Subject: Remote-controlled weeding boat for rice paddies

Hello,

We hire out field equipment to rice growers. We need a remote-controlled boat that disturbs shallow weeds between and over young rice without pulling up rooted seedlings. It should replace hand weeding in fields where tractors sink. We expect to take 200 a year.

Rows are 300 mm apart, and each pass should cover three of them. The fields hold 60 to 100 mm of muddy water. When we pulled weeding gear of that width by hand, it dragged with about 25 N, and the boat must still steer while it pulls this. It should run for 1.5 hours before anyone tends to it, and there is no mains supply at the field.

One person carries the boat over the banks, so it may weigh 16 kg empty at most. People snatch it out of the mud, so what they lift it by must take three times the boat's weight. It travels in a rack 1.2 m long, 1.1 m wide and 550 mm high. The weeding gear may be folded in or unhooked for this.

Growers and children stand close by. Fast-moving parts must be out of reach to ISO 13857. If the radio link or the control supply fails, the drive must cut out within two seconds, and someone standing at the boat must be able to stop it too. Our operators will keep their 2.4 GHz transmitters.

A small sheet-metal workshop will build it. It can spend about €8,000 on tooling in all, and two people do the assembly. We are aiming for a works cost of €1,400 a boat.

Please send us a layout with your reasons.

Regards,
Equipment purchasing

**Design reasoning**

**Moving in 60 mm of water**

1. **Loads.** The gear pulls back with 25 N. I estimate 29 N with hull drag, and 36 N at full rudder. Lifting at three times a design mass of 12.5 kg gives 370 N.

2. **An air propeller.** A water screw would have to fit inside 60 mm of water, among stems that wrap round it. Driven wheels would tread on the rice. An air propeller touches neither, though it needs more power and a full guard.

3. **A petrol engine.** Running 1.2 kW for 1.5 hours takes 1.8 kWh. At about 0.15 kWh/kg, that is 12 kg of battery in a 16 kg boat. A bought 35 cm³ two-stroke with a 1.6 litre tank does the job and is refilled at the bank.

4. **One wide hull.** The hull is 1,000 × 480 × 75 mm, with about 0.40 m² of waterplane, so 12.5 kg sinks it 31 mm on average. A 280 mm hull running between two rows would sink about 54 mm, and its stern would ground. The wide hull rides over the rice instead, so its bottom sweeps up to the bow from 700 mm ahead of the stern.

5. **Weight aft, radio forward.** With 41 N of thrust at 270 mm height and the chains pulling from 18 mm, the bow is pressed down by about 10 N·m. Engine and propeller therefore sit behind the middle. Tank, battery and radio go forward, and the radio is then clear of the engine's heat and shaking.

**Thrust under a 550 mm rack**

6. **A 330 mm propeller, driven directly.** At 7,500 rpm, 1.2 kW is 1.5 N·m. The ideal static thrust of this disc is about 67 N, and I count on 53 N. Guards and engine stand should leave 37 to 41 N. A 254 mm propeller would lose about a sixth of that and fall below 36 N. A 457 mm one would raise the boat from 475 to about 600 mm, too high for the rack.

7. **Shroud and guards.** A 1.2 mm aluminium arch leaves 19 mm round the blade tips. The inlet mesh has 5.65 mm openings, for which ISO 13857 asks 10 mm to the blades where children are about, and there are about 29 mm at rest. The outlet mesh has 12.1 mm openings. It needs 120 mm and has about 129. The inlet rim is 2 mm thick, against 1 mm at the outlet, because a hand there pushes close to the blades. Full thrust takes 6.6 mm of the inlet's distance and a 100 N push an estimated 10.6 mm, which leaves 12 mm. That is why this guard stands only 3 mm inside the shroud's edge: at 6 mm, 9 mm would remain. Its rim is 4.5 mm from the shroud, for which children need 20 mm, and there are about 38 mm. A 6.5 mm gap would ask 40 mm. A collar on the engine's nose reaches through the inlet guard, because a fingertip could otherwise touch the turning shaft and hub between guard and engine, where full thrust opens about 10 mm. The collar has 2 mm of play in the guard. Full thrust tips the engine by 53 × 55 / (4 × 25 × 44²) = 0.015 rad, which lifts the collar there by 1.2 mm, so the gap stays below 4 mm, which asks only 2 mm.

8. **Soft engine mounts.** Four isolators of 25 N/mm carry about 2.6 kg: √(100,000/2.6)/2π = 31 Hz up and down, below the 50 Hz of a 3,000 rpm idle. The price is that full thrust moves the propeller forward by an estimated 6.6 mm.

**Steering and stopping**

9. **One rudder in the slipstream.** The vane is 80 × 300 mm, with its shaft 24 mm behind the leading edge. Even with the force at mid-chord, 12 N × 16 mm = 0.19 N·m, against 0.7 N·m rated from the servo. Equal 24 mm levers give one-to-one motion. The 6 mm stainless shaft runs in two plastic bushes. Two pins stop the tiller at ±35°, and it works to ±30°.

10. **Throttle by Bowden wire.** The servo stands on the still side of the isolators. The sheath bends a quarter turn, so engine movement doesn't work the throttle.

11. **Two separate stops.** A relay earths the magneto unless it has power and a good radio signal. A red button on the port shield earths it through its own lead and tags. The controller also watches the magneto's pulses, and keeps the throttle shut if the relay's lead is broken or unplugged.

12. **Wiring and hoses.** A sealed 6.6 V, 3 Ah pack feeds the servos and the 2.4 GHz receiver. Three leads run through one conduit from the control box to sealed connectors in the stand. The box, lid and cap are plastic, so the aerials work under them. Two lined clips hold the fuel hoses off the stand's wall.

**Weeding three rows without pulling rice**

13. **Dragged chains.** Rigid tines would catch rooted rice. Sixteen steel chains lie on the mud by their own weight and slide over the plants. Polyethylene chain would float.

14. **A slotted bar.** Eight stainless brackets, 132 mm apart, carry two chains each. The outer eyes are 976 mm apart. The brackets slide along the bar to suit other rows, as far as the heads of the support screws.

15. **A snagged chain.** One eye may take 41 N at 60 mm below its bracket. In 5 mm wire that is 2,460 N·mm / 12.3 mm³ = 200 MPa, close to the yield of soft 304. A hard snag may bend a hanger, which is replaced with its bracket.

**Making 200 a year on €8,000 of tooling**

- **Hull skins:** ASA, vacuum formed over simple male tools, which need 3° of draft and flat bonding flanges. Injection moulds would use up the tooling money many times over.
- **Core:** poured closed-cell foam, so a holed skin doesn't sink the boat. Sixteen turned aluminium hard points spread the screw loads under the deck.
- **Deck plate, stand, shroud and tower:** 5052 aluminium, laser cut, then folded or rolled, with folds mostly at an inner radius of one sheet thickness. There are no part-specific dies.
- **Guard rims:** DC01 steel, so that steel mesh can be spot welded on. They are zinc plated and powder coated afterwards.
- **Hub, crank collar, clamp washer, rudder head and shaft:** turned. The tiller is milled.
- **Rails and tool bar:** 6063 stock, sawn and drilled. The handle is bent tube.
- **Chain brackets and hangers:** 304 stainless, folded and bent, then welded together.
- **Bought:** engine, propeller, servos, tank, isolators, enclosure, connectors, chain and quick links.

**Assembly and service**

1. Bond the hard points and hull skins, pour the foam and plug its holes.
2. Fit deck plate and rails, then rudder foot, tiller and steering servo.
3. Bond the collar on the engine's nose. Build stand, isolators, engine and throttle on the bench, and screw them down as one unit.
4. Fit the shroud with its inlet guard, then bar supports, handle, hub and propeller.
5. Drop in the rudder shaft. Add vane, outlet guard, shields, tank and hoses.
6. Mount the finished tower, draw the leads through the conduit and close the box.
7. Add bar and chains. Float and trim the boat, and try every stop.

The battery charges through a capped socket, so the tower's back comes off only to change the pack. The rudder servo comes out through the stand's starboard window. Chains unhook at their quick links.

**Check against the brief**

| Target | Verdict |
|---|---|
| Three 300 mm rows | Met: outer eyes 976 mm apart |
| Rack 1,200 × 1,100 × 550 mm | Met with chains unhooked: about 1,076 × 1,000 × 475 mm |
| Pull 25 N and steer | To be tested: 37 to 41 N estimated against 36 N at full rudder, which is a thin margin, so the boat must pull with both guards on |
| 60 mm of water | To be tested: the stern should sit about 46 mm deep at rest. At 14.4 kg with 1.2 kg of petrol, 3.1 / 0.40 = 8 mm more leaves about 6 mm. In 100 mm, the eyes hang 100 − 46 + 18 = 72 mm above the mud, which the 350 mm chains reach |
| Rooted rice stays in | To be tested, as is whether the chains disturb the weeds; the field trial must settle their weight |
| 16 kg empty | To be weighed: design mass 12.5 kg, but a cautious sum by groups reaches 14.4 kg |
| Lift at three times weight | To be tested: the handle tube sees 58 MPa at 370 N, or 74 MPa at 16 kg; the thin shroud crown needs a pull test |
| 1.5 hours | To be tested: 1.2 kg of petrol at an assumed 0.6 kg/h gives about 2 hours, and the 3 Ah pack allows 2 A on average |
| ISO 13857 | Mesh distances to the blades met at rest. To be proved by a push test at the inlet: under full thrust and a 100 N push, 29.2 − 6.6 − 10.6 = 12 mm should remain, and children need 10 mm. The outlet mesh has only about 9 mm to spare over its 120 mm: if it also gives 10.6 mm at idle, 129 − 10.6 = 118 mm remains, a miss. The crank's aft tip misses even at rest, since it turns 210.5 − 96 = 114.5 mm from this mesh. The mesh's openings must be 12 mm at most, which asks only 80 mm, and it needs the same push test. Met round the inlet rim: its 4.5 mm gap asks 20 mm for children and has about 38 mm, or an estimated 23 mm under that thrust and push. Met at the pushrod's 6 mm slot, which also asks 20 mm and keeps an estimated √(17.8² + 13.2²) = 22 mm. Met on the inlet side of the crank: the collar covers the shaft and the hub's neck, and leaves a gap of 2 mm to the guard, or about 3.2 mm at full thrust. Missed at the hub's flange, which turns 22 mm behind the inlet mesh and 5.5 mm to the side of its nearest opening: under that thrust and push, 22 − 6.6 − 10.6 = 4.8 mm remains, and the engine's tipping lifts the flange 0.015 × 100 = 1.5 mm toward the opening. That leaves √(4.8² + 4²) = 6.2 mm in a straight line, and children need 10 mm. The guard's ring round the hub must be 6 mm wider, which makes this √(4.8² + 10²) = 11.1 mm |
| Cut-out within 2 s, and a stop at the boat | Button fitted; cut-out time to be tested |
| 2.4 GHz transmitters | Band met; pairing with each transmitter to be tested, once the buyer has named the models, since the receiver must share their protocol |
| €1,400 | Not costed; served by folded sheet, formed skins, stock sections and bought units |
| €8,000 of tooling, two assemblers | Not shown: the hull tools need a quote, and the assembly hours for 200 boats must be added up |

The guards keep fingers away from turning parts, so we won't release the boat for building until the inlet guard has its wider ring round the hub, the outlet guard has its finer mesh and both have passed their push tests. The hot silencer stands open on the starboard side, within children's reach. It needs a heat guard before release, which isn't in the model yet.

design.py (build123d, millimetres) builds the pieces and their assembly, and ends with product, the parts list, where each made piece names the folder of its shop programs. Its other words: bodies: what moves as one, the first standing still; joins: how the copies of a body hold; joints: a tree, each at 0 in the pose drawn; stops: copies that meet at the end of a range; loops: pins that close a linkage; couples: gears, screws, belts and cables; cables: drawn only; order: each copy with the way it comes from, and how far; show: about six seconds of the product at work; yearly: how many are made in a year; spec: the ratings, loads, sizes and flows of such a product; drives: what moves each axis; tools: tool points with their payload. Part 1 of 4:

FILE: design.py
"""Remote-controlled paddy weeding airboat. x to starboard, y forward from the stern, z up from the hull's bottom."""
import functools
import math

from build123d import *
from build123d.topology.shape_core import SkipClean


# Sheet and clearance holes
LIGHT, THIN, MEDIUM, THICK, PLATE = 1, 1.2, 1.5, 2, 3  # sheet; the inner bend radius is one thickness
CLEAR = {3: 3.4, 4: 4.5, 5: 5.5, 6: 6.6}
PITCH = {3: 0.5, 4: 0.7, 5: 0.8, 6: 1}
RIVET_HOLE, STUD_HOLE, CLINCH_HOLE = 4.2, 4, 5.4  # blind rivet 4, clinch stud M4, clinch nut M4
FLANGE, RIVET_IN = 20, 11  # a riveted flange, and its holes from the outer face
CORNER_R, LEAD_IN = 3, 0.5

# Hull: two formed skins, bonded at flat flanges, filled with foam
HULL_L, HULL_W, HULL_H = 1000, 480, 75
NOSE_R, BOW_R, STERN_R = 170, 600, 60
SHOULDER_R, BILGE_R, DRAFT = 20, 10, 3
SKIN = 1.7  # wall as formed: the pan from 2 mm sheet, the shallower deck from 1.8
SEAM_Z, SEAM_W, BOND = 52, 12, 0.2  # the flanges meet above the water, tool face to tool face, on a glue line
ROOT_R, RIM_R, PLINTH = 1.5, 1.5, 6
RAKE_Y, RAKE_R = 700, 1150  # the bottom sweeps up to the bow, to ride over the rice
FOAM_HOLES = [(0, 460), (-170, 65), (170, 65), (0, 940)]  # the filling hole, and a vent in each far end
FOAM_HOLE_D, PLUG_PLAY = 20, 0.2
POINT_D, POINT_L, POINT_PAD_D, POINT_PAD_T = 12, 24, 30, 2.5  # potted hard point
POINT_HOLE, POINT_THREAD, POINT_DRILL = 12.3, 17, 19

# Deck plate and rails
FLOOR = HULL_H + LIGHT
DECK_W, DECK_Y0, DECK_Y1, DECK_LIP = 368, 100, 645, 20
DECK_WINDOW, DECK_WINDOW_Y = (160, 70), 432  # under the stand, where the plate carries nothing
RAIL, RAIL_T, RAIL_Y0 = 25, 2, 42  # angle 25 x 25 x 2
RAIL_TOP, RAIL_BOLT_Z = FLOOR + RAIL, 91
RAIL_FOOT_X, RAIL_FOOT_Y = DECK_W / 2 - 14, (140, 360, 600)

# Shroud, guards, splash shields and handle
PROP_Z = 270
SHROUD_R, SHROUD_Y0, SHROUD_L, SHEET_FOOT_Z = DECK_W / 2, 90, 185, 80
SHROUD_Y1, CROWN = SHROUD_Y0 + SHROUD_L, PROP_Z + SHROUD_R + THIN
SHROUD_BOLT_Y = [SHROUD_Y0 + SHROUD_L / 2 + k * 72 for k in (-1, 0, 1)]
TRIM_WALL, TRIM_DEPTH, TRIM_Z = 1.3, 6, 103
GUARD_IN, GUARD_GAP, GUARD_SPOKE, GUARD_HUB_D = 6, 6.5, 4, 44
INLET_IN, INLET_GAP = 3, 4.5  # the inlet guard stands further from the blades, and closer to the shroud's wall
COLLAR_D, COLLAR_BORE, COLLAR_L = 40, 36.2, 36  # on the engine's nose, through the inlet guard
OUTLET_T, OUTLET_RIM, OUTLET_TAB_W = LIGHT, 10, 18
INLET_T, INLET_RIM, INLET_TAB_W, INLET_CROWN = THICK, 6, 14, 8  # stouter, since it bears a hand close to the blades
OUTLET_Z, INLET_Z = 97, 81  # the deck plate's flange backs the outlet guard's foot
ROD_SLOT, ROD_SLIT = (12, 6), 5  # the pushrod works in a slot of the inlet guard, and enters it by a slit with the rudder amidships
# ISO 13857, for children: the inlet mesh needs 10 from the blades, and keeps 12 at full thrust under a push of 100 N; slot, slit and rim gap need 20, and keep 22; the outlet mesh needs 120.
INLET_MESH, OUTLET_MESH, MESH_IN = (6.35, 0.7), (13, 0.9), 2  # pitch and wire; at the inlet 1/4 inch
TAB_L, TAB_HOLE, TAB_ANGLE, TAB_Z = 26, 16, 55, (135, 255)
SHIELD_Y0, SHIELD_L, SHIELD_RAKE, SHIELD_TOP, SHIELD_LIP = SHROUD_Y1 + 1, 168, 18, 228, 12
SHIELD_BOLT_Y = (SHIELD_Y0 + 22, SHIELD_Y0 + 152)
STOP_Y, STOP_Z, STOP_D = 402, 124, 16
HANDLE_D, HANDLE_WALL, HANDLE_R, HANDLE_FLAT = 20, 1.5, 60, 40
HANDLE_Y0, HANDLE_Z0, HANDLE_HOLES = 214, 196, (10, 30)
DRAIN_D, DRAIN_AT = 4, 72  # vents for the coating bath

# Engine stand, engine and propeller
STAND_W, STAND_Y, STAND_L, STAND_TOP, STAND_FOOT = 190, 378, 192, 238, 26
STAND_Y1, STAND_H = STAND_Y + STAND_L / 2, STAND_TOP - FLOOR
STAND_FOOT_X, STAND_FOOT_DY = STAND_W / 2 + 15, 70
STAND_WALL_Z, STAND_RIVET_Z, STAND_RIVET_DY = 100, (116, 166), (-56, 0, 56)  # the pushrod passes under the aft wall
SHELF_Z, SHELF_R, SHELF_L = 205, 10, 176
SHELF_WINDOW = (66, 76)  # the engine's screws are driven through it
WINDOW_L, WINDOW_Z, WINDOW_R = 112, (92, 160), 12  # the rudder servo comes out to starboard on its saddle
HAND_HOLE_L, HAND_HOLE_Y, FRONT_ARCH_W, FRONT_ARCH_Z = 62, 373, 160, 190  # in the port and the front wall
SERVO_OUTLETS, STOP_OUTLET = [(1, 420, 173), (-1, 430, 140)], (-1, 324, 165)  # side, y, z: rudder and throttle; stop relay
# The isolators stand close round the engine's centre of mass: all six of its modes lie under 35 Hz, and it idles at 50 (3000 rpm).
MOUNT_D, MOUNT_WAIST, MOUNT_H, MOUNT_END, MOUNT_HEX, MOUNT_STUD = 20, 12, 20, 2, 21, 10
MOUNT_X, MOUNT_Y, MOUNT_DY = 46, 350, 44
BED_Z, BED_EDGE, BED_BAYS = SHELF_Z + MOUNT_H, 12, (72, 40)  # engine plate, with its bays for the fan housing and the starter
ENGINE_Y, ENGINE_FEET = 360, (50, 36)  # four M6
CRANK_D, CRANK_TAPER, CRANK_CONE, CRANK_STUD, CRANK_KEY = 12, 10, 15, 6, 3  # nose with a 1:10 taper
FAN_R, CASE_R, STARTER_R, BARREL_R, BARREL_W = 54, 36, 45, 25, 68
CARB_X, CARB_Z, CARB_W = -66, 52, 32  # from the crank's axis
# The propeller takes the engine's 1.2 kW at 7500 rpm and gives 53 N; behind guards and stand 37 to 41 N remain, against 29 N of chains and hull, or 36 at full rudder.
PROP_D, PROP_PITCH, PROP_BLADES, PROP_T, PROP_SEAT_Y, PROP_ANGLE = 330, 254, 4, 16, 242, 40  # left-handed
PROP_ROOT_ANGLE, PROP_BLADE = 24, [(18, 20, 10), (45, 30, 6), (75, 40, 4.5), (105, 45, 3.5), (135, 42, 2.5), (PROP_D / 2 - 0.1, 24, 1.4)]  # radius, chord, thickness
HUB_FACE_D, HUB_PILOT_D, HUB_BOLT_R, HUB_FLANGE, HUB_D, HUB_L = 45, 12, 15, 8, 24, 26
HUB_KEY_R, HUB_KEY_L, CLAMP_T, CLAMP_BORE, CLAMP_EDGE, PILOT_PLAY = 8.5, 12, 4, HUB_PILOT_D + 0.2, 1, 0.04
PILOT_L, HUB_CONE = PROP_T + CLAMP_T + 0.5, CRANK_CONE + 2
CRANK_WASHER, CRANK_TIP = 1.6, PILOT_L + 11  # a steel washer lies between the nut and the pilot's end

# Rudder, servos and links
RUDDER_Y, RUDDER_STOP, SHAFT_D, SHAFT_PLAY, SHAFT_FLAT = 158, 35, 6, 0.04, 2
VANE_CHORD, VANE_LEAD, VANE_H, VANE_R, VANE_SCREWS = 80, 24, 300, 14, (30, 150, 270)
BUSH_D, BUSH_L, BUSH_FLANGE_D, BUSH_FLANGE = 8, 3, 12, 1  # flanged plain bush 6 x 8 x 4
FOOT_T, FOOT_R, FOOT_END_R, FOOT_STUD_Y, PIN_D, PIN_L, PIN_R = 5, 20, 8, 20, 3, 10, 13
HEAD_D, HEAD_L, HEAD_THREAD, HEAD_NECK, HEAD_RELIEF, HEAD_START = 18, 8, 12, 9, (10.4, 2), 0.7  # M12 x 1
LEVER, TILLER_W, TILLER_T, TILLER_HUB_D, TILLER_H, TILLER_SET_Z = 24, 10, 4, 16, 10, 5.5
PIN_ANGLE = RUDDER_STOP + math.degrees(math.asin((TILLER_W + PIN_D) / 2 / PIN_R))
TILLER_Z = FLOOR + FOOT_T + BUSH_FLANGE
HEAD_Z = PROP_Z + math.sqrt(SHROUD_R**2 - (HEAD_D / 2) ** 2)
VANE_Z = HEAD_Z - HEAD_L - BUSH_FLANGE - 0.5 - VANE_H
SHAFT_Z, SHAFT_L, SHAFT_FLAT_SPAN = FLOOR + 1, 383, (7, 368)
SERVO_L, SERVO_W, SERVO_EARS, SERVO_EAR_T, SERVO_HOLES = 40.4, 20, 54.5, 2.5, (49.5, 10)  # standard servo case
SERVO_UP, SERVO_DOWN, SERVO_AXIS, SERVO_SPLINE, SERVO_TIP = 10, 26.7, 10.1, 5.9, 15.4  # spline of 25 teeth
SERVO_MID, HORN_T, HORN_TOP = SERVO_AXIS - SERVO_L / 2, 3, SERVO_TIP + 1.5
BALL_W, BALL_D, END_L, END_GRIP, BALL_WASHER = 6, 7.94, 21, 8, 0.5  # female rod end M3, on a washer that keeps its shank off the lever
BALL_OFF = BALL_W / 2 + BALL_WASHER
STEER_Y, STEER_Z = 345, TILLER_Z + TILLER_T + BALL_OFF
STEER_EAR_Z = STEER_Z - BALL_OFF - HORN_T + HORN_TOP  # the link lies on top of the horn
SADDLE_W, SADDLE_L, SADDLE_FOOT, SADDLE_STUD_X, KEY_HOLE = 72, 66, 22, 48, 8
SADDLE_H = STEER_EAR_Z + THICK - FLOOR
THROTTLE_X, THROTTLE_Y, THROTTLE_Z, THROTTLE_SWING = -126, 387.5, 190, 75  # the servo's axis, and the plane of the Bowden wire
BOWDEN_WIRE, SHEATH_D, SHEATH_BORE, SHEATH_R, SHEATH_GRIP, SHEATH_PLAY = 1.2, 4, 1.8, 40, 7, 0.2  # its quarter bend lets the engine move
BOWDEN_OFF, BOWDEN_STOP = LEVER * (1 + math.cos(math.radians(THROTTLE_SWING / 2))) / 2, 28  # from a lever's axis: across to the wire's line, and along it to the sheath's stop
ADJUSTER_STEM, ADJUSTER_HEAD, ADJUSTER_HEX, THIN_NUT_H, CARB_STOP_L = 16, 9, 8, 3, 10  # hollow screw M6
SWIVEL_D, SWIVEL_H = 7, 8
THROTTLE_EAR_Y = THROTTLE_Y + BALL_OFF + HORN_TOP
POST_DOWN, POST_UP, POST_FOOT, POST_TAB, POST_RIVET_IN, POST_RIVET_Z = 43, 38, 22, (20, 28), 13, (172, 215)
POST_Y = THROTTLE_EAR_Y - SERVO_EAR_T

# The two stop leads run side by side from the coil, through a clip on the engine, a slack loop and a clip on the stand
STOP_LEAD_Y, STOP_LEAD_PITCH, ENGINE_CLIP, STAND_CLIP_Z = 304, 6, (-62, 290), 216  # the engine's clip seats at x, z
STOP_LOOP = (26, 270)  # how far the loop stands off the stand's wall, and its height
TWIN_W, TWIN_H, TWIN_AXIS, TWIN_HOLE = 10, 7, 5.5, 13  # twin clip
COIL_PLUG, TAG, TAG_PITCH = (5.6, 12, 14), (0.8, 2.8, 7), 5  # a coil plug passes the stop button's hole and nut

# Fuel tank
TANK_W, TANK_L, TANK_H, TANK_R, TANK_WALL, TANK_Y = 160, 110, 120, 22, 2, 567
FILLER_X, FILLER_Y, FILLER_D, FILLER_H, NECK_H = -42, 30, 38, 18, 9
HOSE_D, HOSE_BORE, HOSE_R, HOSE_Z, HOSE_GRIP = 5, 3, 15, (107, 262), 6
NIPPLE_D, NIPPLE_BORE, NIPPLE_L, NIPPLE_PITCH = 3.4, 2, 7, 7
CLIP_D, CLIP_W, CLIP_WALL, CLIP_LEG, CLIP_HOLE, CLIP_Y, CLIP_Z = 12, 12, 2.3, 1.8, 13.5, 420, 216  # lined P-clips hold both hoses off the port wall
HOSE_X, HOSE_LOW_Z, HOSE_UP_Y = -(STAND_W + CLIP_D) / 2 - CLIP_WALL, HOSE_Z[0] - NIPPLE_PITCH / 2, ENGINE_Y - NIPPLE_PITCH / 2
STRAP_W, STRAP_SINK, STRAP_FOOT = 20, 2, 22  # the strap lies in a moulded groove round the tank's middle
STRAP_BOLT_X = TANK_W / 2 + 10
PAD_L, PAD_W, PAD_T, PAD_SQUEEZE = 100, 40, 6, 2  # closed-cell sponge rubber
TANK_Z = FLOOR + PAD_T - PAD_SQUEEZE

# Tower and control box; sizes along and up are from the tower's aft foot
TOWER_Y, TOWER_W, TOWER_L, TOWER_H = 648, 160, 235, 290
TOWER_SHOULDER, TOWER_TOP_L, TOWER_LEDGE, TOWER_BACK_Z = 232, 192, 40, 28
TOWER_FOOT, TOWER_FOOT_X, TOWER_FOOT_Y = 24, TOWER_W / 2 + 13, (45, 185)
TOWER_SCREW_Y, TOWER_SCREW_Z = 13, (50, 260)
TOWER_RIVET_Z, TOWER_RIVET_Y = (25, 115, 205), (62, 162)
VENT_PITCH, VENT, VENT_Y0, VENT_Z0 = 10, 8, 28, 20
TIER_Z, TIER_Y, TIER_L, TIER_RIVET_DY = (135, 240), 110, 160, 55  # two shelves
TIER_WINDOW_X, TIER_WINDOW_W, TIER_WINDOWS = 48, 38, ((-35, 70), (50, 40))  # on both sides of the battery, for its leads: middle and length
BATTERY, BATTERY_PLAY, BATTERY_STUD_Y = (44, 100, 24), 0.3, 63
CHARGE_Y, CHARGE_Z, CHARGE_LAND = 34, 257, 16  # charging socket in the port side
BOX_Y, BOX_W, BOX_H, BOX_R, BOX_WALL, LID_H = 762, 130, 60, 6, 2.5, 10  # a stock enclosure with its lid
BOX_Z, BOX_POST, BOX_SEAT, BOX_THREAD, PORT_PLAY = HULL_H + TOWER_H, BOX_W / 2 - BOX_R, BOX_H - LID_H, 10, 0.3
CAP_W, CAP_T = 148, 3
GASKET_T, GASKET_SQUEEZE, GASKET_IN = 2, 0.6, 0.5  # foamed into the lid's groove
GLAND_X, BOX_GLAND_Z, STAND_GLAND_Z = 33, 29, 219
BIG_GLAND, SMALL_GLAND = (25, 30, 30, 9, 32, 6), (12, 15, 21, 7, 18, 5)  # thread, spanner, height, stem, nut's spanner and height
CONDUIT_D, CONDUIT_BORE, CONDUIT_R, CONDUIT_DROP_Y, CONDUIT_GRIP = 16, 12, 60, 596, 20
LEAD_D, LEAD_R, SEAL_D, SEAL_L = 4, 3, 17, 10  # three sheathed leads lie round the conduit's middle, and pass a sealing insert in the box's gland
LEAD_AT, BREATHER_AT, ROOF_WINDOW, GROMMET_HOLE, GROMMET_Y = (50, -22), (14, -38), (122, 100), 16, 420  # ways through the box's floor, the tower's roof and the stand's shelf
INLET_D, INLET_FLANGE, INLET_NOSE, INLET_STEM, PLUG_D, PLUG_L, PLUG_GRIP = 13, 2, 13, 10, 18.8, 49, 7  # SP13 connectors, rear mounted
SWITCH_Y, SWITCH_Z = 18, 38
BOARD_L, BOARD_W, BOARD_T, BOARD_AT, BOARD_HOLES, BOARD_Z = 90, 60, 1.6, (-12, 17), (82, 52), 9
RADIO, RADIO_AT = (47, 26, 15), (-28, -38)
SOCKETS = {"J1": (32, -17), "J2": (32, 1), "J3": (-22, -23), "J4": (0, -23), "J5": (14, -23), "J6": (32, 19)}  # middles, on the board
XT_PITCH, VH_PITCH, XH_PITCH, FIT_PITCH, PIN_ROW = 5, 3.96, 2.5, 3, 0.5  # XT30, JST VH, JST XH and Micro-Fit headers: no plug fits another's socket
PLUG_H = {"J1": 20, "J2": 16, "J3": 11, "J4": 11, "J5": 11, "J6": 17}
HEADERS = {"J1": (10.2, 5.2), "J2": (7.9, 8.5), "J3": (14.9, 5.8), "J4": (9.9, 5.8), "J5": (12.4, 5.8), "J6": (9.7, 5.8)}
HEADER_H, HEADER_WALL, HEADER_FLOOR, PLUG_TIGHT = 7, 0.8, 2, 0.04  # a push-on plug is drawn that much tight, for its sprung contacts

# Tool bar and chains
BAR, BAR_L, BAR_Y0 = 30, 1000, 10  # 30 series light profile, slot 8
SLOT, SLOT_LIP, SLOT_W, SLOT_DEPTH, BAR_BORE, BAR_WEB = 8.2, 2, 16.5, 10, 5, 1.3  # the core takes M6, and bears the heads of its screws
SUPPORT_H, SUPPORT_LEG, SUPPORT_HOLES = 24, 50, (18, 40)
SUPPORT_ARM, BAR_BOLT_X = 56, (136, 158)  # the bar is screwed on from astern: the heads lie in its slot, on its core
BRACKETS, BRACKET_PITCH, BRACKET_T, BRACKET_W, BRACKET_L = 8, 132, 1.5, 62, 35
BRACKET_DROP, BRACKET_H, BRACKET_BOLT_X, BRACKET_EYE_X, BRACKET_EYE_D = 11, 22, 17, 10, 10
WIRE, HANGER_W, HANGER_R, HANGER_Y, HANGER_RUN, HANGER_LEG, HANGER_ANGLE, EYE_ANGLE = 5, 52, 7.5, 10, 14, 60, 72, 280
LINK_D, LINK_PITCH, LINK_W, LINKS = 4, 32, 16, 10  # long-link steel chain DIN 5685 C, which lies on the mud by its weight
QUICK_D, QUICK_PITCH, QUICK_W, LINK_PLAY = 4, 32, 20, 0.03  # a quick link hangs each chain

X, Y, Z = Vector(1, 0, 0), Vector(0, 1, 0), Vector(0, 0, 1)
SIDES = (-1, 1)  # port, starboard
UP = (Align.CENTER, Align.CENTER, Align.MIN)
DOWN = (Align.CENTER, Align.CENTER, Align.MAX)


def sin(angle):
    return math.sin(math.radians(angle))


def cos(angle):
    return math.cos(math.radians(angle))


def at_x(x):
    return Plane.YZ.offset(x)


def at_y(y):
    return Plane.XZ.offset(-y)


def at_z(z):
    return Plane.XY.offset(z)


def seat(at, way):
    """A place on a face, with z along the way out of it."""
    return Location(Plane(origin=at, z_dir=way))


def folded(plane, points, t, r=None):
    """Section of folded sheet. The points trace the face on the right; the metal lies to the left. r: inner radii."""
    points = [Vector(p) for p in points]
    ways = [(b - a).normalized() for a, b in zip(points, points[1:])]
    lefts = [Z.cross(w) for w in (ways[0], *ways, ways[-1])]
    others = [p + (a + b) * (t / (1 + a.dot(b))) for p, a, b in zip(points, lefts, lefts[1:])]
    with BuildSketch(plane) as section:
        with BuildLine():
            Polyline(*points, *others[::-1], close=True)
        make_face()
        for k, (a, b) in enumerate(zip(ways, ways[1:])):
            inner = r[k] if r else t
            outside, inside = (points, others) if a.cross(b).Z > 0 else (others, points)
            fillet(section.vertices().sort_by_distance(outside[k + 1])[0], inner + t)
            fillet(section.vertices().sort_by_distance(inside[k + 1])[0], inner)
    return section.sketch


def flange(root, out, up, t, leg, run=0):
    """Section of a square flange. root: the corner of the outer faces; out: toward it along the sheet; up: along the flange; run: more flat before it."""
    return folded(Plane(origin=root, x_dir=out, z_dir=out.cross(up)), [(-3 * t - run, 0), (0, 0), (0, leg)], t)


def arch(plane, r, foot):
    """Round top and straight sides, about the propeller's axis, down to the height foot."""
    with BuildSketch(plane) as outline:
        with BuildLine():
            Polyline((-r, 0), (-r, foot - PROP_Z), (r, foot - PROP_Z), (r, 0))
            CenterArc((0, 0), r, 0, 180)
        make_face()
    return outline.sketch


def squares(centres, size):
    square = Face.make_rect(size, size)
    return [Pos(centre) * square for centre in centres]


def punches(plane, openings):
    """A punch through the sheet for each opening."""
    return [plane.offset(-2 * PLATE).location * Solid.extrude(opening, Z * 4 * PLATE) for opening in openings]


def turned(profile):
    """Half section through z, from its corners as (radius, z)."""
    with BuildSketch(Plane.XZ) as section:
        with BuildLine():
            Polyline(*profile, close=True)
        make_face()
    return section.sketch


def hexagon(z, across):
    with BuildSketch(at_z(z)) as section:
        RegularPolygon(across / 2, 6, major_radius=False)
    return section.sketch


# ---------------------------------------------------------------- Hull

def hull_plan(z, inset):
    """The waterline: square stern, straight sides and a bow of three arcs."""
    half, rise = HULL_W / 2, math.sqrt((BOW_R - NOSE_R) ** 2 - (BOW_R - HULL_W / 2) ** 2)
    turn = math.degrees(math.atan2(rise, BOW_R - half))
    with BuildSketch(at_z(z)) as plan:
        with BuildLine():
            edge = Line((half - inset, STERN_R), (half - inset, HULL_L - NOSE_R - rise))
            for r, angle in ((BOW_R, turn), (NOSE_R, 180 - 2 * turn), (BOW_R, turn)):
                edge = JernArc(edge @ 1, edge % 1, r - inset, angle)
            edge = Line(edge @ 1, (inset - half, STERN_R))
            edge = JernArc(edge @ 1, (0, -1), STERN_R - inset, 90)
            edge = Line(edge @ 1, (half - STERN_R, inset))
            JernArc(edge @ 1, (1, 0), STERN_R - inset, 90)
        make_face()
    return plan.sketch


@functools.cache
def deck_body(inset):
    with BuildPart() as body:
        extrude(hull_plan(SEAM_Z, inset), amount=HULL_H - SEAM_Z - inset, taper=DRAFT)
        fillet(body.edges().group_by(Axis.Z)[-1], SHOULDER_R - inset)
    return body.part


@functools.cache
def pan_body(inset):
    with BuildPart() as body:
        extrude(hull_plan(SEAM_Z, inset), amount=inset - SEAM_Z, taper=DRAFT)
        with BuildSketch(Plane.YZ):
            with Locations((RAKE_Y, RAKE_R)):
                Circle(RAKE_R - inset)
            with Locations((0, inset)):
                Rectangle(2 * RAKE_Y, HULL_H, align=(Align.CENTER, Align.MIN))
        extrude(amount=HULL_W, both=True, mode=Mode.INTERSECT)
        bottom = [e for f in body.faces() if f.normal_at().Z < -0.9 for e in f.edges()]
        fillet([e for e in bottom if sum(e.is_same(other) for other in bottom) == 1], BILGE_R - inset)
    return body.part


def on_plinth(body, way, inset):
    """Half the hull, up (1) or down (-1) from the seam, on the plinth that forms its flange."""
    land = SEAM_Z + way * (BOND / 2 + SKIN - inset)
    with BuildPart() as shape:
        add(body(inset))
        extrude(hull_plan(land, inset - SEAM_W), amount=-way * PLINTH, taper=-DRAFT)
        ledge = shape.faces().filter_by(Plane.XY).sort_by(lambda f: abs(f.center().Z - land))[0]
        fillet(ledge.inner_wires()[0].edges(), ROOT_R + inset)
        fillet(ledge.outer_wire().edges(), RIM_R + SKIN - inset)
    return shape.part


def hull_skin(body, way):
    with BuildPart() as skin:
        add(on_plinth(body, way, 0))
        add(on_plinth(body, way, SKIN), mode=Mode.SUBTRACT)
        split(bisect_by=at_z(SEAM_Z + way * BOND / 2), keep=Keep.TOP if way > 0 else Keep.BOTTOM)
    return skin.part


RAIL_POINTS = [(s * RAIL_FOOT_X, y) for s in SIDES for y in RAIL_FOOT_Y]
STAND_POINTS = [(s * STAND_FOOT_X, STAND_Y + k * STAND_FOOT_DY) for s in SIDES for k in SIDES]
TOWER_POINTS = [(s * TOWER_FOOT_X, TOWER_Y + y) for s in SIDES for y in TOWER_FOOT_Y]
STRAP_POINTS = [(s * STRAP_BOLT_X, TANK_Y) for s in SIDES]
HARD_POINTS = [(x, y, HULL_H) for x, y in RAIL_POINTS + STAND_POINTS + TOWER_POINTS + STRAP_POINTS]


def make_hull_pan():
    return hull_skin(pan_body, -1)


def make_hull_deck():
    with BuildPart() as deck:
        add(hull_skin(deck_body, 1))
        with Locations(*HARD_POINTS):
            Hole(POINT_HOLE / 2)
        with Locations(*[(x, y, HULL_H) for x, y in FOAM_HOLES]):
            Hole(FOAM_HOLE_D / 2)
    return deck.part


def make_hull_plug():  # bonded into a foam hole, on the trimmed foam
    with BuildPart() as plug:
        Cylinder((FOAM_HOLE_D - PLUG_PLAY) / 2, MEDIUM, align=UP)
    return plug.part


def make_foam_core():  # closed-cell foam, poured while a fixture holds deck, bottom and flanges; it rises until it shows at each vent
    with BuildPart() as core:
        add(deck_body(SKIN))
        add(pan_body(SKIN))
        with Locations(*HARD_POINTS):
            Cylinder(POINT_PAD_D / 2, SKIN + POINT_PAD_T, align=DOWN, mode=Mode.SUBTRACT)
            Cylinder(POINT_D / 2, POINT_L, align=DOWN, mode=Mode.SUBTRACT)
    return core.part


def make_hard_point():  # its spigot stands flush in the deck, so the screw clamps metal; blind, so it stays tight
    with BuildPart() as point:
        Cylinder(POINT_D / 2, POINT_L, align=DOWN)
        chamfer(point.edges().filter_by(GeomType.CIRCLE), LEAD_IN)
        with Locations((0, 0, -SKIN)):
            Cylinder(POINT_PAD_D / 2, POINT_PAD_T, align=DOWN)
        Hole(3, POINT_THREAD)  # M6
        Hole(2.5, POINT_DRILL)
    return point.part


# ---------------------------------------------------------------- Deck frame

FOOT_STUDS = [(0, RUDDER_Y + s * FOOT_STUD_Y) for s in SIDES]
SADDLE_STUDS = [(s * SADDLE_STUD_X, STEER_Y - SERVO_MID) for s in SIDES]


def make_deck_plate():
    length, high = DECK_Y1 - DECK_Y0, RAIL_TOP - HULL_H
    with BuildPart() as plate:
        with BuildSketch():
            with Locations((0, length / 2)):
                Rectangle(DECK_W, length - 4 * LIGHT)
            with Locations((0, -DECK_Y0)):
                with Locations(*RAIL_POINTS, *STAND_POINTS, *STRAP_POINTS):
                    Circle(CLEAR[6] / 2, mode=Mode.SUBTRACT)
                with Locations(*FOOT_STUDS, *SADDLE_STUDS):
                    Circle(STUD_HOLE / 2, mode=Mode.SUBTRACT)
                with Locations((0, DECK_WINDOW_Y)):
                    RectangleRounded(*DECK_WINDOW, WINDOW_R, mode=Mode.SUBTRACT)
        extrude(amount=LIGHT)
        extrude(flange((0, 0, 0), -Y, Z, LIGHT, high), amount=DECK_W / 2 - RAIL - 3, both=True)  # its open ends drain the deck
        coaming = [(length - 3 * LIGHT, 0), (length, 0), (length, high), (length - DECK_LIP, high)]
        extrude(folded(Plane.YZ, coaming, LIGHT), amount=DECK_W / 2 - RAIL_T - 1, both=True)
    return plate.part


SUPPORT_BOLT_Y = [BAR_Y0 + BAR + y for y in SUPPORT_HOLES]
RAIL_L = DECK_Y1 - 4 - RAIL_Y0


def make_starboard_rail():
    with BuildPart() as rail:
        with BuildSketch(Plane.XZ):
            Polygon((0, 0), (0, RAIL), (-RAIL_T, RAIL), (-RAIL_T, RAIL_T), (-RAIL, RAIL_T), (-RAIL, 0), align=None)
        extrude(amount=RAIL_L, dir=Y)
        with Locations(*[(RAIL_FOOT_X - DECK_W / 2, y - RAIL_Y0) for y in RAIL_FOOT_Y]):
            Hole(CLEAR[6] / 2)
        with Locations(*[seat((0, y - RAIL_Y0, RAIL_BOLT_Z - FLOOR), X) for y in (*SUPPORT_BOLT_Y, *SHROUD_BOLT_Y, *SHIELD_BOLT_Y)]):
            Hole(CLEAR[5] / 2)
    return rail.part


def make_port_rail():
    return mirror(make_starboard_rail(), Plane.YZ)


# ---------------------------------------------------------------- Shroud

def guard_tabs(tab_w=0):
    """Where a guard's tabs lie in the shroud, about the propeller's axis, and the way outward there."""
    walls = [(Vector(s * SHROUD_R, 0, z - PROP_Z), X * s) for s in SIDES for z in TAB_Z]
    ways = [Vector(s * cos(TAB_ANGLE), 0, sin(TAB_ANGLE)) for s in SIDES]
    return walls + [(way * math.sqrt(SHROUD_R**2 - (tab_w / 2) ** 2), way) for way in ways]


def shroud_tab_seats(y):
    """The seats of a guard's screws on the shroud's outer face."""
    return [seat(at + way * (SHROUD_R + THIN - at.dot(way)) + Y * y, way) for at, way in guard_tabs()]


def make_shroud():
    top = SHROUD_R + THIN
    with BuildPart() as shroud:
        extrude(arch(Plane.XZ, top, SHEET_FOOT_Z), amount=SHROUD_L, dir=Y)
        extrude(arch(Plane.XZ, SHROUD_R, 0), amount=SHROUD_L, dir=Y, mode=Mode.SUBTRACT)
        with Locations(*[seat((0, y - SHROUD_Y0, RAIL_BOLT_Z - PROP_Z), X) for y in SHROUD_BOLT_Y]):
            Hole(CLEAR[5] / 2)
        with Locations(*shroud_tab_seats(GUARD_IN + TAB_HOLE), *shroud_tab_seats(SHROUD_L - INLET_IN - TAB_HOLE)):
            Hole(CLEAR[4] / 2, 5)
        with Locations(*[(0, HANDLE_Y0 + y - SHROUD_Y0, top) for y in HANDLE_HOLES]):
            Hole(CLEAR[5] / 2, 5)
        with Locations((0, RUDDER_Y - SHROUD_Y0, top)):
            Hole(HEAD_THREAD / 2 + 0.15, 5)
    return shroud.part


def make_edge_trim():
    with BuildPart() as trim:
        extrude(arch(at_y(-TRIM_WALL), SHROUD_R + THIN + TRIM_WALL, TRIM_Z), amount=TRIM_DEPTH + TRIM_WALL, dir=Y)
        extrude(arch(at_y(-TRIM_WALL), SHROUD_R - TRIM_WALL, 0), amount=TRIM_DEPTH + TRIM_WALL, dir=Y, mode=Mode.SUBTRACT)
        extrude(arch(Plane.XZ, SHROUD_R + THIN, TRIM_Z) - arch(Plane.XZ, SHROUD_R, 0), amount=TRIM_DEPTH, dir=Y, mode=Mode.SUBTRACT)
    return trim.part


def guard_field(foot, inset, inlet):
    """A guard's outline down to the height foot, drawn in all round. The inlet guard has a hole for the hub and a way for the pushrod."""
    with BuildSketch() as field:
        add(arch(Plane.XY, SHROUD_R - (INLET_GAP if inlet else GUARD_GAP) - inset, foot + inset))
        if inlet:
            sweep_x, (long, high) = -LEVER * (1 + cos(RUDDER_STOP)) / 2, ROD_SLOT
            Circle(GUARD_HUB_D / 2 + inset, mode=Mode.SUBTRACT)
            if inset:
                with Locations((sweep_x, foot - PROP_Z)):
                    RectangleRounded(long + 2 * inset, 2 * (STEER_Z - foot + inset) + high, CORNER_R + inset, mode=Mode.SUBTRACT)
            else:
                with Locations((sweep_x, STEER_Z - PROP_Z)):
                    RectangleRounded(long, high, 1, mode=Mode.SUBTRACT)
                with Locations((-LEVER, STEER_Z - PROP_Z)):
                    Rectangle(ROD_SLIT, RAIL, align=(Align.CENTER, Align.MAX), mode=Mode.SUBTRACT)
    return field.sketch


def guard(foot, t, rim_w, tab_w, inlet=False):
    """The rim that carries a mesh, with six tabs that point to +y."""
    with BuildSketch() as windows:
        add(guard_field(foot, rim_w, inlet))
        if inlet:  # three spokes carry the ring round the hub, and the rim is wider between the upper two
            with Locations(*[Rot(0, 0, angle) for angle in (TAB_ANGLE, 180 - TAB_ANGLE, 270)]):
                Rectangle(2 * SHROUD_R, GUARD_SPOKE, align=(Align.MIN, Align.CENTER), mode=Mode.SUBTRACT)
            with BuildLine(mode=Mode.PRIVATE) as crown:
                CenterArc((0, 0), SHROUD_R - INLET_GAP, TAB_ANGLE, 180 - 2 * TAB_ANGLE)
            SlotArc(crown.edge(), 2 * INLET_CROWN, mode=Mode.SUBTRACT)
    with BuildPart() as rim:
        with BuildSketch(Plane.XZ):
            add(guard_field(foot, 0, inlet))
            add(windows.sketch, mode=Mode.SUBTRACT)
        extrude(amount=t, dir=Y)
        for at, way in guard_tabs(tab_w):
            extrude(flange(at, way, Y, t, TAB_L, rim_w / 2), amount=tab_w / 2, both=True)
        with Locations(*[seat(at + Y * TAB_HOLE, way) for at, way in guard_tabs(tab_w)]):
            Hole(CLINCH_HOLE / 2, t + 1)
    return rim.part


def mesh(pitch, wire, foot, inlet=False):
    """Welded wire mesh, cut to lie on a rim's outer face: level wires, and upright wires on them."""
    field, count = Plane.XZ * guard_field(foot, MESH_IN, inlet).face(), math.ceil((PROP_Z - foot) / pitch)
    wires = []
    for along, across, y in ((X, Z, -wire / 2), (Z, X, -1.5 * wire)):
        for k in range(-count, count):
            middle = across * (k + 0.5) * pitch
            runs = Line(middle - along * PROP_Z, middle + along * PROP_Z) & field
            wires += [Solid.make_cylinder(wire / 2, run.length, Plane(run.center() - along * run.length / 2 + Y * y, z_dir=along)) for run in (runs.edges() if runs else ()) if run.length > pitch]
    return Part(wires)


def make_outlet_guard():
    return guard(OUTLET_Z, OUTLET_T, OUTLET_RIM, OUTLET_TAB_W)


def make_inlet_guard():
    return guard(INLET_Z, INLET_T, INLET_RIM, INLET_TAB_W, inlet=True)


def make_outlet_mesh():
    return mesh(*OUTLET_MESH, OUTLET_Z)


def make_inlet_mesh():
    return mesh(*INLET_MESH, INLET_Z, inlet=True)


def splash_shield(side):
    high, lip = SHIELD_TOP - SHEET_FOOT_Z, SHIELD_L - SHIELD_RAKE
    with BuildPart() as shield:
        with BuildSketch(Plane.YZ):
            Polygon((0, 0), (SHIELD_L, 0), (SHIELD_L, RAIL), (lip, high - 4 * MEDIUM), (lip, high - 2 * MEDIUM), (0, high - 2 * MEDIUM), align=None)
            with Locations(*[(y - SHIELD_Y0, RAIL_BOLT_Z - SHEET_FOOT_Z) for y in SHIELD_BOLT_Y]):
                Circle(CLEAR[5] / 2, mode=Mode.SUBTRACT)
            if side < 0:
                with Locations((STOP_Y - SHIELD_Y0, STOP_Z - SHEET_FOOT_Z)):
                    Circle(STOP_D / 2 + 0.1, mode=Mode.SUBTRACT)
        extrude(amount=MEDIUM, dir=X * side)
        extrude(flange((side * MEDIUM, 0, high), Z, X * -side, MEDIUM, SHIELD_LIP), amount=lip, dir=Y)
        fillet(shield.edges().filter_by(Axis.Z).group_by(lambda edge: side * edge.center().X)[0], CORNER_R)
    return shield.part


def make_port_shield():
    return splash_shield(-1)


def make_starboard_shield():
    return splash_shield(1)


HANDLE_Z = CROWN + HANDLE_D / 2
HANDLE_RUN, HANDLE_DROP = STAND_Y1 + HANDLE_D / 2 - HANDLE_Y0, HANDLE_Z - HANDLE_Z0


def pressed_end():
    """A tube's end along z, pressed flat toward +x and drilled, with its run-out to the round."""
    r, wide, out = HANDLE_D / 2, math.pi * (HANDLE_D - HANDLE_WALL) / 2 + HANDLE_WALL, HANDLE_FLAT + 1.2 * HANDLE_D
    with BuildPart() as end:
        with Locations((r - HANDLE_WALL, 0)):
            Box(2 * HANDLE_WALL, wide, HANDLE_FLAT, align=UP)
        for wall, mode in ((0, Mode.ADD), (HANDLE_WALL - 0.1, Mode.SUBTRACT)):
            with BuildSketch(at_z(HANDLE_FLAT)):
                with Locations((r - HANDLE_WALL, 0)):
                    RectangleRounded(2 * (HANDLE_WALL - wall), wide - 2 * wall, 0.05)
            with BuildSketch(at_z(out)):
                RectangleRounded(2 * (r - wall), 2 * (r - wall), r - wall - 0.05)
            loft(ruled=True, mode=mode)
        with Locations(*[seat((0, 0, z), X) for z in HANDLE_HOLES]):
            Hole(CLEAR[5] / 2)
    return end.part


def make_handle():
    out = HANDLE_FLAT + 1.2 * HANDLE_D
    with BuildPart() as handle:
        with BuildLine(Plane.YZ):
            FilletPolyline((out, 0), (HANDLE_RUN, 0), (HANDLE_RUN, out - HANDLE_DROP), radius=HANDLE_R)
        with BuildSketch(at_y(out)):
            Circle(HANDLE_D / 2 - 0.01)
            Circle(HANDLE_D / 2 - HANDLE_WALL, mode=Mode.SUBTRACT)
        sweep()
        with Locations(Plane((0, 0, 0), x_dir=-Z, z_dir=Y), Plane((0, HANDLE_RUN, -HANDLE_DROP), x_dir=-Y, z_dir=Z)):
            add(pressed_end())
            with Locations(seat((HANDLE_D / 2, 0, DRAIN_AT), X)):
                Hole(DRAIN_D / 2, HANDLE_D / 2)
    return handle.part


# ---------------------------------------------------------------- Engine stand; its pieces stand about its middle on the deck plate

STAND_IN = STAND_W / 2 - THICK
WALL_RIVETS = {k: [(k * (STAND_L / 2 - RIVET_IN), z - FLOOR) for z in STAND_RIVET_Z] for k in SIDES}  # aft, front
SHELF_RIVETS = [(y, SHELF_Z - FLOOR - RIVET_IN) for y in STAND_RIVET_DY]
MOUNTS = [(s * MOUNT_X, MOUNT_Y - STAND_Y + k * MOUNT_DY) for s in SIDES for k in SIDES]
POST_RIVETS = [(POST_Y - POST_RIVET_IN, z) for z in POST_RIVET_Z]
CLIP_RIVETS = [(HOSE_UP_Y - CLIP_HOLE, CLIP_Z), (CLIP_Y, HOSE_LOW_Z + CLIP_HOLE), (STOP_LEAD_Y + TWIN_HOLE, STAND_CLIP_Z)]


def stand_side(side, window_y, window_l, rivets=()):
    outlets = [(y, z) for s, y, z in (*SERVO_OUTLETS, STOP_OUTLET) if s == side]
    with BuildPart() as part:
        with BuildSketch(at_x(side * STAND_IN)) as wall:
            with Locations((0, 2 * THICK)):
                Rectangle(STAND_L, STAND_H - 2 * THICK, align=(Align.CENTER, Align.MIN))
            fillet(wall.vertices().group_by(Axis.Y)[-1], CORNER_R)
            with Locations(*WALL_RIVETS[-1], *WALL_RIVETS[1], *SHELF_RIVETS, *[(y - STAND_Y, z - FLOOR) for y, z in rivets]):
                Circle(RIVET_HOLE / 2, mode=Mode.SUBTRACT)
            with Locations(*[(y - STAND_Y, z - FLOOR) for y, z in outlets]):
                Circle((INLET_D + PORT_PLAY) / 2, mode=Mode.SUBTRACT)
            with Locations((window_y - STAND_Y, sum(WINDOW_Z) / 2 - FLOOR)):
                RectangleRounded(window_l, WINDOW_Z[1] - WINDOW_Z[0], WINDOW_R, mode=Mode.SUBTRACT)
        extrude(amount=THICK, dir=X * side)
        extrude(flange((side * STAND_IN, 0, 0), -Z, X * side, THICK, STAND_FOOT + THICK), amount=STAND_L / 2, both=True)
        with Locations(*[(side * STAND_FOOT_X, k * STAND_FOOT_DY) for k in SIDES]):
            Hole(CLEAR[6] / 2)
    return part.part


def make_stand_side():  # starboard
    return stand_side(1, STAND_Y, WINDOW_L)


def make_port_stand_side():  # it also carries the throttle servo, the hoses and the stop leads
    return stand_side(-1, HAND_HOLE_Y, HAND_HOLE_L, POST_RIVETS + CLIP_RIVETS)


def make_stand_shelf():
    aft, top, low, half = -STAND_L / 2, SHELF_Z - FLOOR, STAND_WALL_Z - FLOOR, STAND_IN - 2 * THICK
    with BuildPart() as shelf:
        extrude(folded(Plane.YZ, [(aft + SHELF_L, top), (aft, top), (aft, low)], THICK, [SHELF_R]), amount=half, both=True)
        for s in SIDES:
            extrude(flange((s * STAND_IN, 0, top), X * s, -Z, THICK, FLANGE), amount=STAND_RIVET_DY[-1] + 12, both=True)
            extrude(flange((s * STAND_IN, aft, low), X * s, Y, THICK, FLANGE), amount=STAND_RIVET_Z[-1] + 12 - STAND_WALL_Z, dir=Z)
        with Locations(*[seat((0, y, z), X) for y, z in WALL_RIVETS[-1] + SHELF_RIVETS]):
            Hole(RIVET_HOLE / 2)
        with Locations(*MOUNTS):
            Hole(CLEAR[6] / 2)
        with Locations((GLAND_X, GROMMET_Y - STAND_Y)):
            Hole(GROMMET_HOLE / 2)
        with BuildSketch(at_z(top)):
            with Locations((0, ENGINE_Y - STAND_Y)):
                RectangleRounded(*SHELF_WINDOW, 2 * CORNER_R)
        extrude(amount=-THICK, mode=Mode.SUBTRACT)
    return shelf.part


def make_stand_front():
    low = 3 * THICK
    with BuildPart() as front:
        channel = [(STAND_IN, STAND_L / 2 - FLANGE), (STAND_IN, STAND_L / 2), (-STAND_IN, STAND_L / 2), (-STAND_IN, STAND_L / 2 - FLANGE)]
        extrude(folded(at_z(low), channel, THICK), amount=STAND_H - low, dir=Z)
        with Locations(*[seat((0, y, z), X) for y, z in WALL_RIVETS[1]]):
            Hole(RIVET_HOLE / 2)
        with Locations(*[seat((0, 0, HANDLE_Z0 + z - FLOOR), Y) for z in HANDLE_HOLES]):
            Hole(CLEAR[5] / 2)
        with Locations(seat((GLAND_X, 0, STAND_GLAND_Z - FLOOR), Y)):
            Hole(BIG_GLAND[0] / 2 + 0.1)
        with BuildSketch(at_y(STAND_L / 2)):
            RectangleRounded(FRONT_ARCH_W, 2 * (FRONT_ARCH_Z - FLOOR), WINDOW_R)
        extrude(amount=THICK, dir=-Y, mode=Mode.SUBTRACT)
    return front.part


ENGINE_BOLTS = [(s * ENGINE_FEET[0] / 2, ENGINE_Y + k * ENGINE_FEET[1] / 2) for s in SIDES for k in SIDES]


def make_engine_plate():
    long = 2 * (MOUNT_DY + BED_EDGE)
    with BuildPart() as plate:
        with BuildSketch() as outline:
            with Locations((0, MOUNT_Y - STAND_Y)):
                Rectangle(2 * (MOUNT_X + BED_EDGE), long)
            with Locations((0, ENGINE_Y - STAND_Y)):
                for k, wide in zip(SIDES, BED_BAYS):
                    with Locations((0, k * (CASE_R - 4 + long / 2))):
                        Rectangle(wide, long, mode=Mode.SUBTRACT)
            fillet(outline.vertices(), 6)
            with Locations(*MOUNTS, *[(x, y - STAND_Y) for x, y in ENGINE_BOLTS]):
                Circle(CLEAR[6] / 2, mode=Mode.SUBTRACT)
        extrude(amount=PLATE)
    return plate.part


def make_crank_collar():  # it seats on the engine's fan housing at z = 0, and covers the turning shaft and hub
    return pin(COLLAR_D, COLLAR_L, COLLAR_BORE)


def make_isolator():  # the rubber between its ends
    r, low, high = MOUNT_D / 2, MOUNT_END, MOUNT_H - MOUNT_END
    with BuildPart() as isolator:
        with BuildSketch(Plane.XZ):
            with BuildLine():
                Polyline((r, high), (0, high), (0, low), (r, low))
                ThreePointArc((r, low), (MOUNT_WAIST / 2, MOUNT_H / 2), (r, high))
            make_face()
        revolve(axis=Axis.Z)
    return isolator.part


def make_isolator_end():  # it seats on z = 0; a spanner holds its hexagon, so that no nut twists the rubber
    with BuildPart() as end:
        extrude(hexagon(0, MOUNT_HEX), amount=MOUNT_END)
        Cylinder(3, MOUNT_STUD, align=DOWN)  # M6
        chamfer(end.edges().group_by(Axis.Z)[0], LEAD_IN)
    return end.part


# ---------------------------------------------------------------- Bought engine, about the middle of its crank

ENGINE_BASE = BED_Z + PLATE - PROP_Z
FAN_Y, CRANK_BEARING_Y, BARREL_TOP = -70, 24, 106
COIL, COIL_AT = (22, 24, 20), Vector(-28, -52, 48)
COIL_PORTS = [Plane((COIL_AT.X - COIL[0] / 2, STOP_LEAD_Y - ENGINE_Y + s * STOP_LEAD_PITCH / 2, COIL_AT.Z + 2), x_dir=Y, z_dir=-X).location for s in SIDES]  # button, relay
CLIP_BOSS = Vector(ENGINE_CLIP[0], STOP_LEAD_Y + TWIN_HOLE - ENGINE_Y, ENGINE_CLIP[1] - PROP_Z)


def make_engine_block():
    with BuildPart() as block:
        for y0, y1, r in ((FAN_Y - 13, FAN_Y, 18), (FAN_Y, 1 - CASE_R, FAN_R), (1 - CASE_R, CASE_R - 1, CASE_R)):  # nose, fan housing, crankcase
            with BuildSketch(at_y(y0)):
                Circle(r)
            extrude(amount=y1 - y0, dir=Y)
        fillet(block.edges().filter_by(GeomType.CIRCLE).filter_by(lambda e: e.radius > FAN_R - 1).sort_by(Axis.Y)[0], 8)
        with Locations((0, 0, ENGINE_BASE)):
            Box(ENGINE_FEET[0] + 16, ENGINE_FEET[1] + 16, 22, align=UP)
        Cylinder(BARREL_R, BARREL_TOP, align=UP)
        with Locations(*[(0, 0, z) for z in range(44, BARREL_TOP, 8)]):  # cooling fins
            Box(BARREL_W, BARREL_W, 2.5)
        with Locations((0, 0, CARB_Z)):  # inlet and exhaust ports
            Box(2 * (-CARB_X - CARB_W / 2), 26, 22)
        with Locations((0, 0, BARREL_TOP)):  # spark plug
            Cylinder(7, 22, align=UP)
        with Locations(COIL_AT):  # ignition coil
            Box(*COIL)
        with Locations(*COIL_PORTS):  # a stop tag and an earth tag for each lead
            with GridLocations(0, TAG_PITCH, 1, 2):
                Box(*TAG, align=UP)
        with Locations(seat(CLIP_BOSS, -X)):  # boss for the leads' clip
            Cylinder(5, 16, align=DOWN)
            Hole(2, 9)  # M4
        for y0, y1, r in ((FAN_Y - 13, CASE_R, CRANK_D / 2 + 0.5), (FAN_Y + 8, -40, FAN_R - 8), (-16, 16, 28), (-CRANK_BEARING_Y - 4, CRANK_BEARING_Y + 4, 14)):
            with BuildSketch(at_y(y0)):  # rooms for shaft, flywheel, webs and bearings
                Circle(r)
            extrude(amount=y1 - y0, dir=Y, mode=Mode.SUBTRACT)
        with Locations(*[(x, y - ENGINE_Y, ENGINE_BASE) for x, y in ENGINE_BOLTS]):
            Hole(3, 12)  # M6
    return block.part


def make_crank_bearing():  # 6001
    with BuildPart() as bearing:
        Cylinder(14, 8)
        Hole(CRANK_D / 2 + 0.02)
    return bearing.part


def make_engine_cowl():
    wide, low, top = BARREL_W + 12, 68, BARREL_TOP + 10
    with BuildPart() as cowl:
        with Locations((0, -14, low)):
            Box(wide, 110, top - low, align=UP)
        fillet(cowl.edges().group_by(Axis.Z)[-1] + cowl.edges().filter_by(Axis.Z), 12)
        with Locations((0, -16, low)):
            Box(BARREL_W, 100, BARREL_TOP + 1 - low, align=UP, mode=Mode.SUBTRACT)
        with Locations(*[(0, 40, z) for z in (76, 84, 92, 100)]):  # the cooling air leaves here
            Box(44, 16, 4, mode=Mode.SUBTRACT)
        with Locations((0, 0, top)):  # plug cap
            Cylinder(11, 20, align=UP)
            with Locations(seat((0, 0, 12), -Y)):
                Cylinder(5, 22, align=UP)
        with Locations((0, 0, BARREL_TOP)):
            Cylinder(7, 22, align=UP, mode=Mode.SUBTRACT)
    return cowl.part


def make_recoil_starter():
    with BuildPart() as starter:
        with Locations(seat((0, CASE_R - 1, 0), Y)):
            Cylinder(STARTER_R, 14, align=UP)
            with Locations((0, 0, 14)):
                Cone(STARTER_R, STARTER_R - 10, 20, align=UP)
                with Locations((0, 0, 20)):
                    with PolarLocations(24, 12):  # air slots
                        Box(14, 4, 8, mode=Mode.SUBTRACT)
        with Locations(Plane((0, CASE_R + 13, 0), x_dir=Y, z_dir=(-cos(55), 0, sin(55)))):  # rope guide and pull grip
            Cylinder(6, STARTER_R + 24, align=UP)
            with Locations(Location((0, 0, STARTER_R + 28), (90, 0, 0))):
                Cylinder(7, 56)
    return starter.part

def make_silencer():
    x = -CARB_X - CARB_W / 2
    with BuildPart() as silencer:
        with Locations((x + 22, 0, CARB_Z)):
            Box(44, 68, 76)
        fillet(silencer.edges(), 9)
        with Locations(seat((x + 44, 10, CARB_Z - 18), X)):  # tail pipe
            Cylinder(7, 12, align=UP)
            Hole(5.5, 12)
    return silencer.part


FUEL_NIPPLES = [Vector(CARB_X, y, CARB_Z - CARB_W / 2 - NIPPLE_L) for y in (0, -NIPPLE_PITCH)]  # feed, return


CARB_STOP = Vector(CARB_X - BOWDEN_STOP, THROTTLE_Y - ENGINE_Y, CARB_Z - BOWDEN_OFF)  # where the wire enters the sheath's stop


def make_carburettor():
    arm_y = CARB_W / 2 + THICK
    with BuildPart() as carb:
        with BuildSketch(at_y(arm_y)):  # arm and stop for the throttle's sheath
            Polygon((CARB_X, CARB_Z + 4), (CARB_STOP.X - CARB_STOP_L, CARB_STOP.Z + 4), (CARB_STOP.X - CARB_STOP_L, CARB_STOP.Z - 4), (CARB_STOP.X, CARB_STOP.Z - 4), (CARB_X, CARB_Z - 10), align=None)
        extrude(amount=THICK, dir=Y)
        with Locations((CARB_STOP.X, arm_y, CARB_STOP.Z)):
            Box(CARB_STOP_L, CARB_STOP.Y + 4 - arm_y, 8, align=(Align.MAX, Align.MIN, Align.CENTER))
        with Locations(seat(CARB_STOP - X * CARB_STOP_L, -X)):
            Hole((SHEATH_D + SHEATH_PLAY) / 2, SHEATH_GRIP)
            Hole(SHEATH_BORE / 2, CARB_STOP_L)
        with Locations((CARB_X, 0, CARB_Z)):
            Box(CARB_W, CARB_W, CARB_W)
            with Locations((0, 0, CARB_W / 2)):  # primer bulb
                Cylinder(8, 9, align=UP)
            with Locations(seat((0, CARB_W / 2, 0), Y)):
                Cylinder(6, 4.9, align=UP)
                Hole(2.53, 24)
        with Locations(*FUEL_NIPPLES):
            Cylinder(NIPPLE_D / 2, NIPPLE_L, align=UP)
            Cylinder(NIPPLE_BORE / 2, NIPPLE_L + 4, align=UP, mode=Mode.SUBTRACT)
        with Locations((FUEL_NIPPLES[0] + FUEL_NIPPLES[1]) / 2 + Z * (NIPPLE_L + 3)):  # metering chamber
            Cylinder(9, 4, align=UP, mode=Mode.SUBTRACT)
    return carb.part


def make_air_filter():
    with BuildPart() as box:
        with Locations((CARB_X - CARB_W / 2 - 16, -10, CARB_Z + 4)):
            Box(32, 56, 66)
        fillet(box.edges(), 8)
    return box.part


def make_throttle_shaft():  # about its axis; the lever's face toward the wire lies on z = 0
    with BuildPart() as shaft:
        with BuildSketch():
            SlotCenterPoint((LEVER / 2, 0), (LEVER, 0), 8)
            with Locations((LEVER, 0)):
                Circle(1.5, mode=Mode.SUBTRACT)  # M3
        extrude(amount=-HORN_T)
        Cylinder(2.5, 30, align=DOWN)
    return shaft.part


# ---------------------------------------------------------------- Rotor; z points aft from the propeller's seat

HUB_BOLTS = [(HUB_BOLT_R * cos(a), HUB_BOLT_R * sin(a)) for a in range(45, 360, 90)]


def cone_r(z):
    """Radius of the crank's taper."""
    return (CRANK_D - (z + HUB_L) / CRANK_TAPER) / 2


def make_crankshaft():
    middle, tip, cone = PROP_SEAT_Y - ENGINE_Y, CRANK_TIP, CRANK_CONE - HUB_L
    with BuildPart() as crank:
        revolve(turned([(0, tip), (CRANK_STUD / 2, tip), (CRANK_STUD / 2, cone), (cone_r(cone), cone), (CRANK_D / 2, -HUB_L), (CRANK_D / 2, middle - 32), (0, middle - 32)]), Axis.Z)
        with Locations((0, 0, middle)):
            Cylinder(25, 2 * CRANK_BEARING_Y - 20)  # webs
            Cylinder(8, 2 * CRANK_BEARING_Y - 8.2)
        with Locations((0, 0, middle + 46)):  # flywheel with its fan
            Cylinder(FAN_R - 11, 8)
            with Locations((0, 0, 8)):
                with PolarLocations(32, 12):
                    Box(20, 2, 10)
        with Locations((CRANK_D / 2 - 1, 0, HUB_KEY_L / 2 - HUB_L)):  # key
            Box(4, CRANK_KEY - 0.04, HUB_KEY_L - 3)
    return crank.part


def make_propeller_hub():
    pilot, floor = (HUB_PILOT_D - PILOT_PLAY) / 2, HUB_CONE - HUB_L
    with BuildPart() as hub:
        revolve(turned([(CLEAR[6] / 2, PILOT_L), (pilot - LEAD_IN, PILOT_L), (pilot, PILOT_L - LEAD_IN), (pilot, 0), (HUB_FACE_D / 2, 0), (HUB_FACE_D / 2, -HUB_FLANGE), (HUB_D / 2, -HUB_FLANGE),
                        (HUB_D / 2, LEAD_IN - HUB_L), (HUB_D / 2 - LEAD_IN, -HUB_L), (CRANK_D / 2, -HUB_L), (cone_r(floor), floor), (CLEAR[6] / 2, floor)]), Axis.Z)
        with Locations(*HUB_BOLTS):
            Hole(2)  # M4
        with BuildSketch(at_z(-HUB_L)):
            SlotCenterPoint((HUB_KEY_R / 2, 0), (HUB_KEY_R - CRANK_KEY / 2, 0), CRANK_KEY)
        extrude(amount=HUB_KEY_L, mode=Mode.SUBTRACT)
    return hub.part


def make_propeller():
    with BuildPart() as propeller:
        for r, chord, thick in PROP_BLADE:
            twist = min(math.degrees(math.atan(PROP_PITCH / (2 * math.pi * r))), PROP_ROOT_ANGLE)
            with BuildSketch(Plane((r, 0, PROP_T / 2), x_dir=Y, z_dir=X)):
                Ellipse(chord / 2, thick / 2, rotation=-twist)
        blade = loft()
        for k in range(1, PROP_BLADES):
            add(blade, rotation=(0, 0, 360 * k / PROP_BLADES))
        Cylinder(HUB_FACE_D / 2, PROP_T, align=UP)
        Hole(HUB_PILOT_D / 2)
        with Locations(*HUB_BOLTS):
            Hole(CLEAR[4] / 2)
    return propeller.part


def make_clamp_washer():
    with BuildPart() as washer:
        Cylinder(HUB_FACE_D / 2, CLAMP_T, align=UP)
        chamfer(washer.edges().group_by(Axis.Z)[-1], CLAMP_EDGE)
        Hole(CLAMP_BORE / 2)
        with Locations(*HUB_BOLTS):
            Hole(CLEAR[4] / 2)
    return washer.part


# ---------------------------------------------------------------- Rudder, servos and links

STOP_PINS = [(PIN_R * cos(PIN_ANGLE), s * PIN_R * sin(PIN_ANGLE)) for s in SIDES]
SERVO_BOLTS = [(SERVO_MID + k * SERVO_HOLES[0] / 2, s * SERVO_HOLES[1] / 2) for k in SIDES for s in SIDES]


def make_rudder_vane():
    with BuildPart() as vane:
        with BuildSketch(Plane.YZ):
            with Locations((VANE_LEAD - VANE_CHORD / 2, VANE_H / 2)):
                RectangleRounded(VANE_CHORD, VANE_H, VANE_R)
            with Locations(*[(0, z) for z in VANE_SCREWS]):
                Circle(CLEAR[3] / 2, mode=Mode.SUBTRACT)
        extrude(amount=-MEDIUM)
    return vane.part


def make_rudder_shaft():
    with BuildPart() as shaft:
        Cylinder((SHAFT_D - SHAFT_PLAY) / 2, SHAFT_L, align=UP)  # ground
        chamfer(shaft.edges().filter_by(GeomType.CIRCLE), LEAD_IN)
        with Locations((-SHAFT_FLAT - 1, 0, SHAFT_FLAT_SPAN[0])):  # one flat for the vane and the tiller's set screw
            Box(2, SHAFT_D, SHAFT_FLAT_SPAN[1] - SHAFT_FLAT_SPAN[0], align=UP, mode=Mode.SUBTRACT)
        with Locations(*[seat((0, 0, VANE_Z - SHAFT_Z + z), X) for z in VANE_SCREWS]):
            Hole(1.5)  # M3
    return shaft.part


def make_rudder_foot():
    with BuildPart() as foot:
        with BuildSketch() as outline:
            Circle(FOOT_R)
            SlotCenterToCenter(2 * FOOT_STUD_Y, 2 * FOOT_END_R, rotation=90)
            fillet(outline.vertices().filter_by(lambda v: abs(abs(v.X) - FOOT_END_R) < 0.01 and abs(v.Y) < FOOT_STUD_Y - 0.1), 2)
            with Locations(*STOP_PINS):
                Circle(PIN_D / 2, mode=Mode.SUBTRACT)
            with Locations(*[(0, s * FOOT_STUD_Y) for s in SIDES]):
                Circle(CLEAR[4] / 2, mode=Mode.SUBTRACT)
        extrude(amount=FOOT_T)
        with Locations((0, 0, FOOT_T)):
            CounterSinkHole(BUSH_D / 2, BUSH_D / 2 + LEAD_IN, counter_sink_angle=90)  # H7
    return foot.part
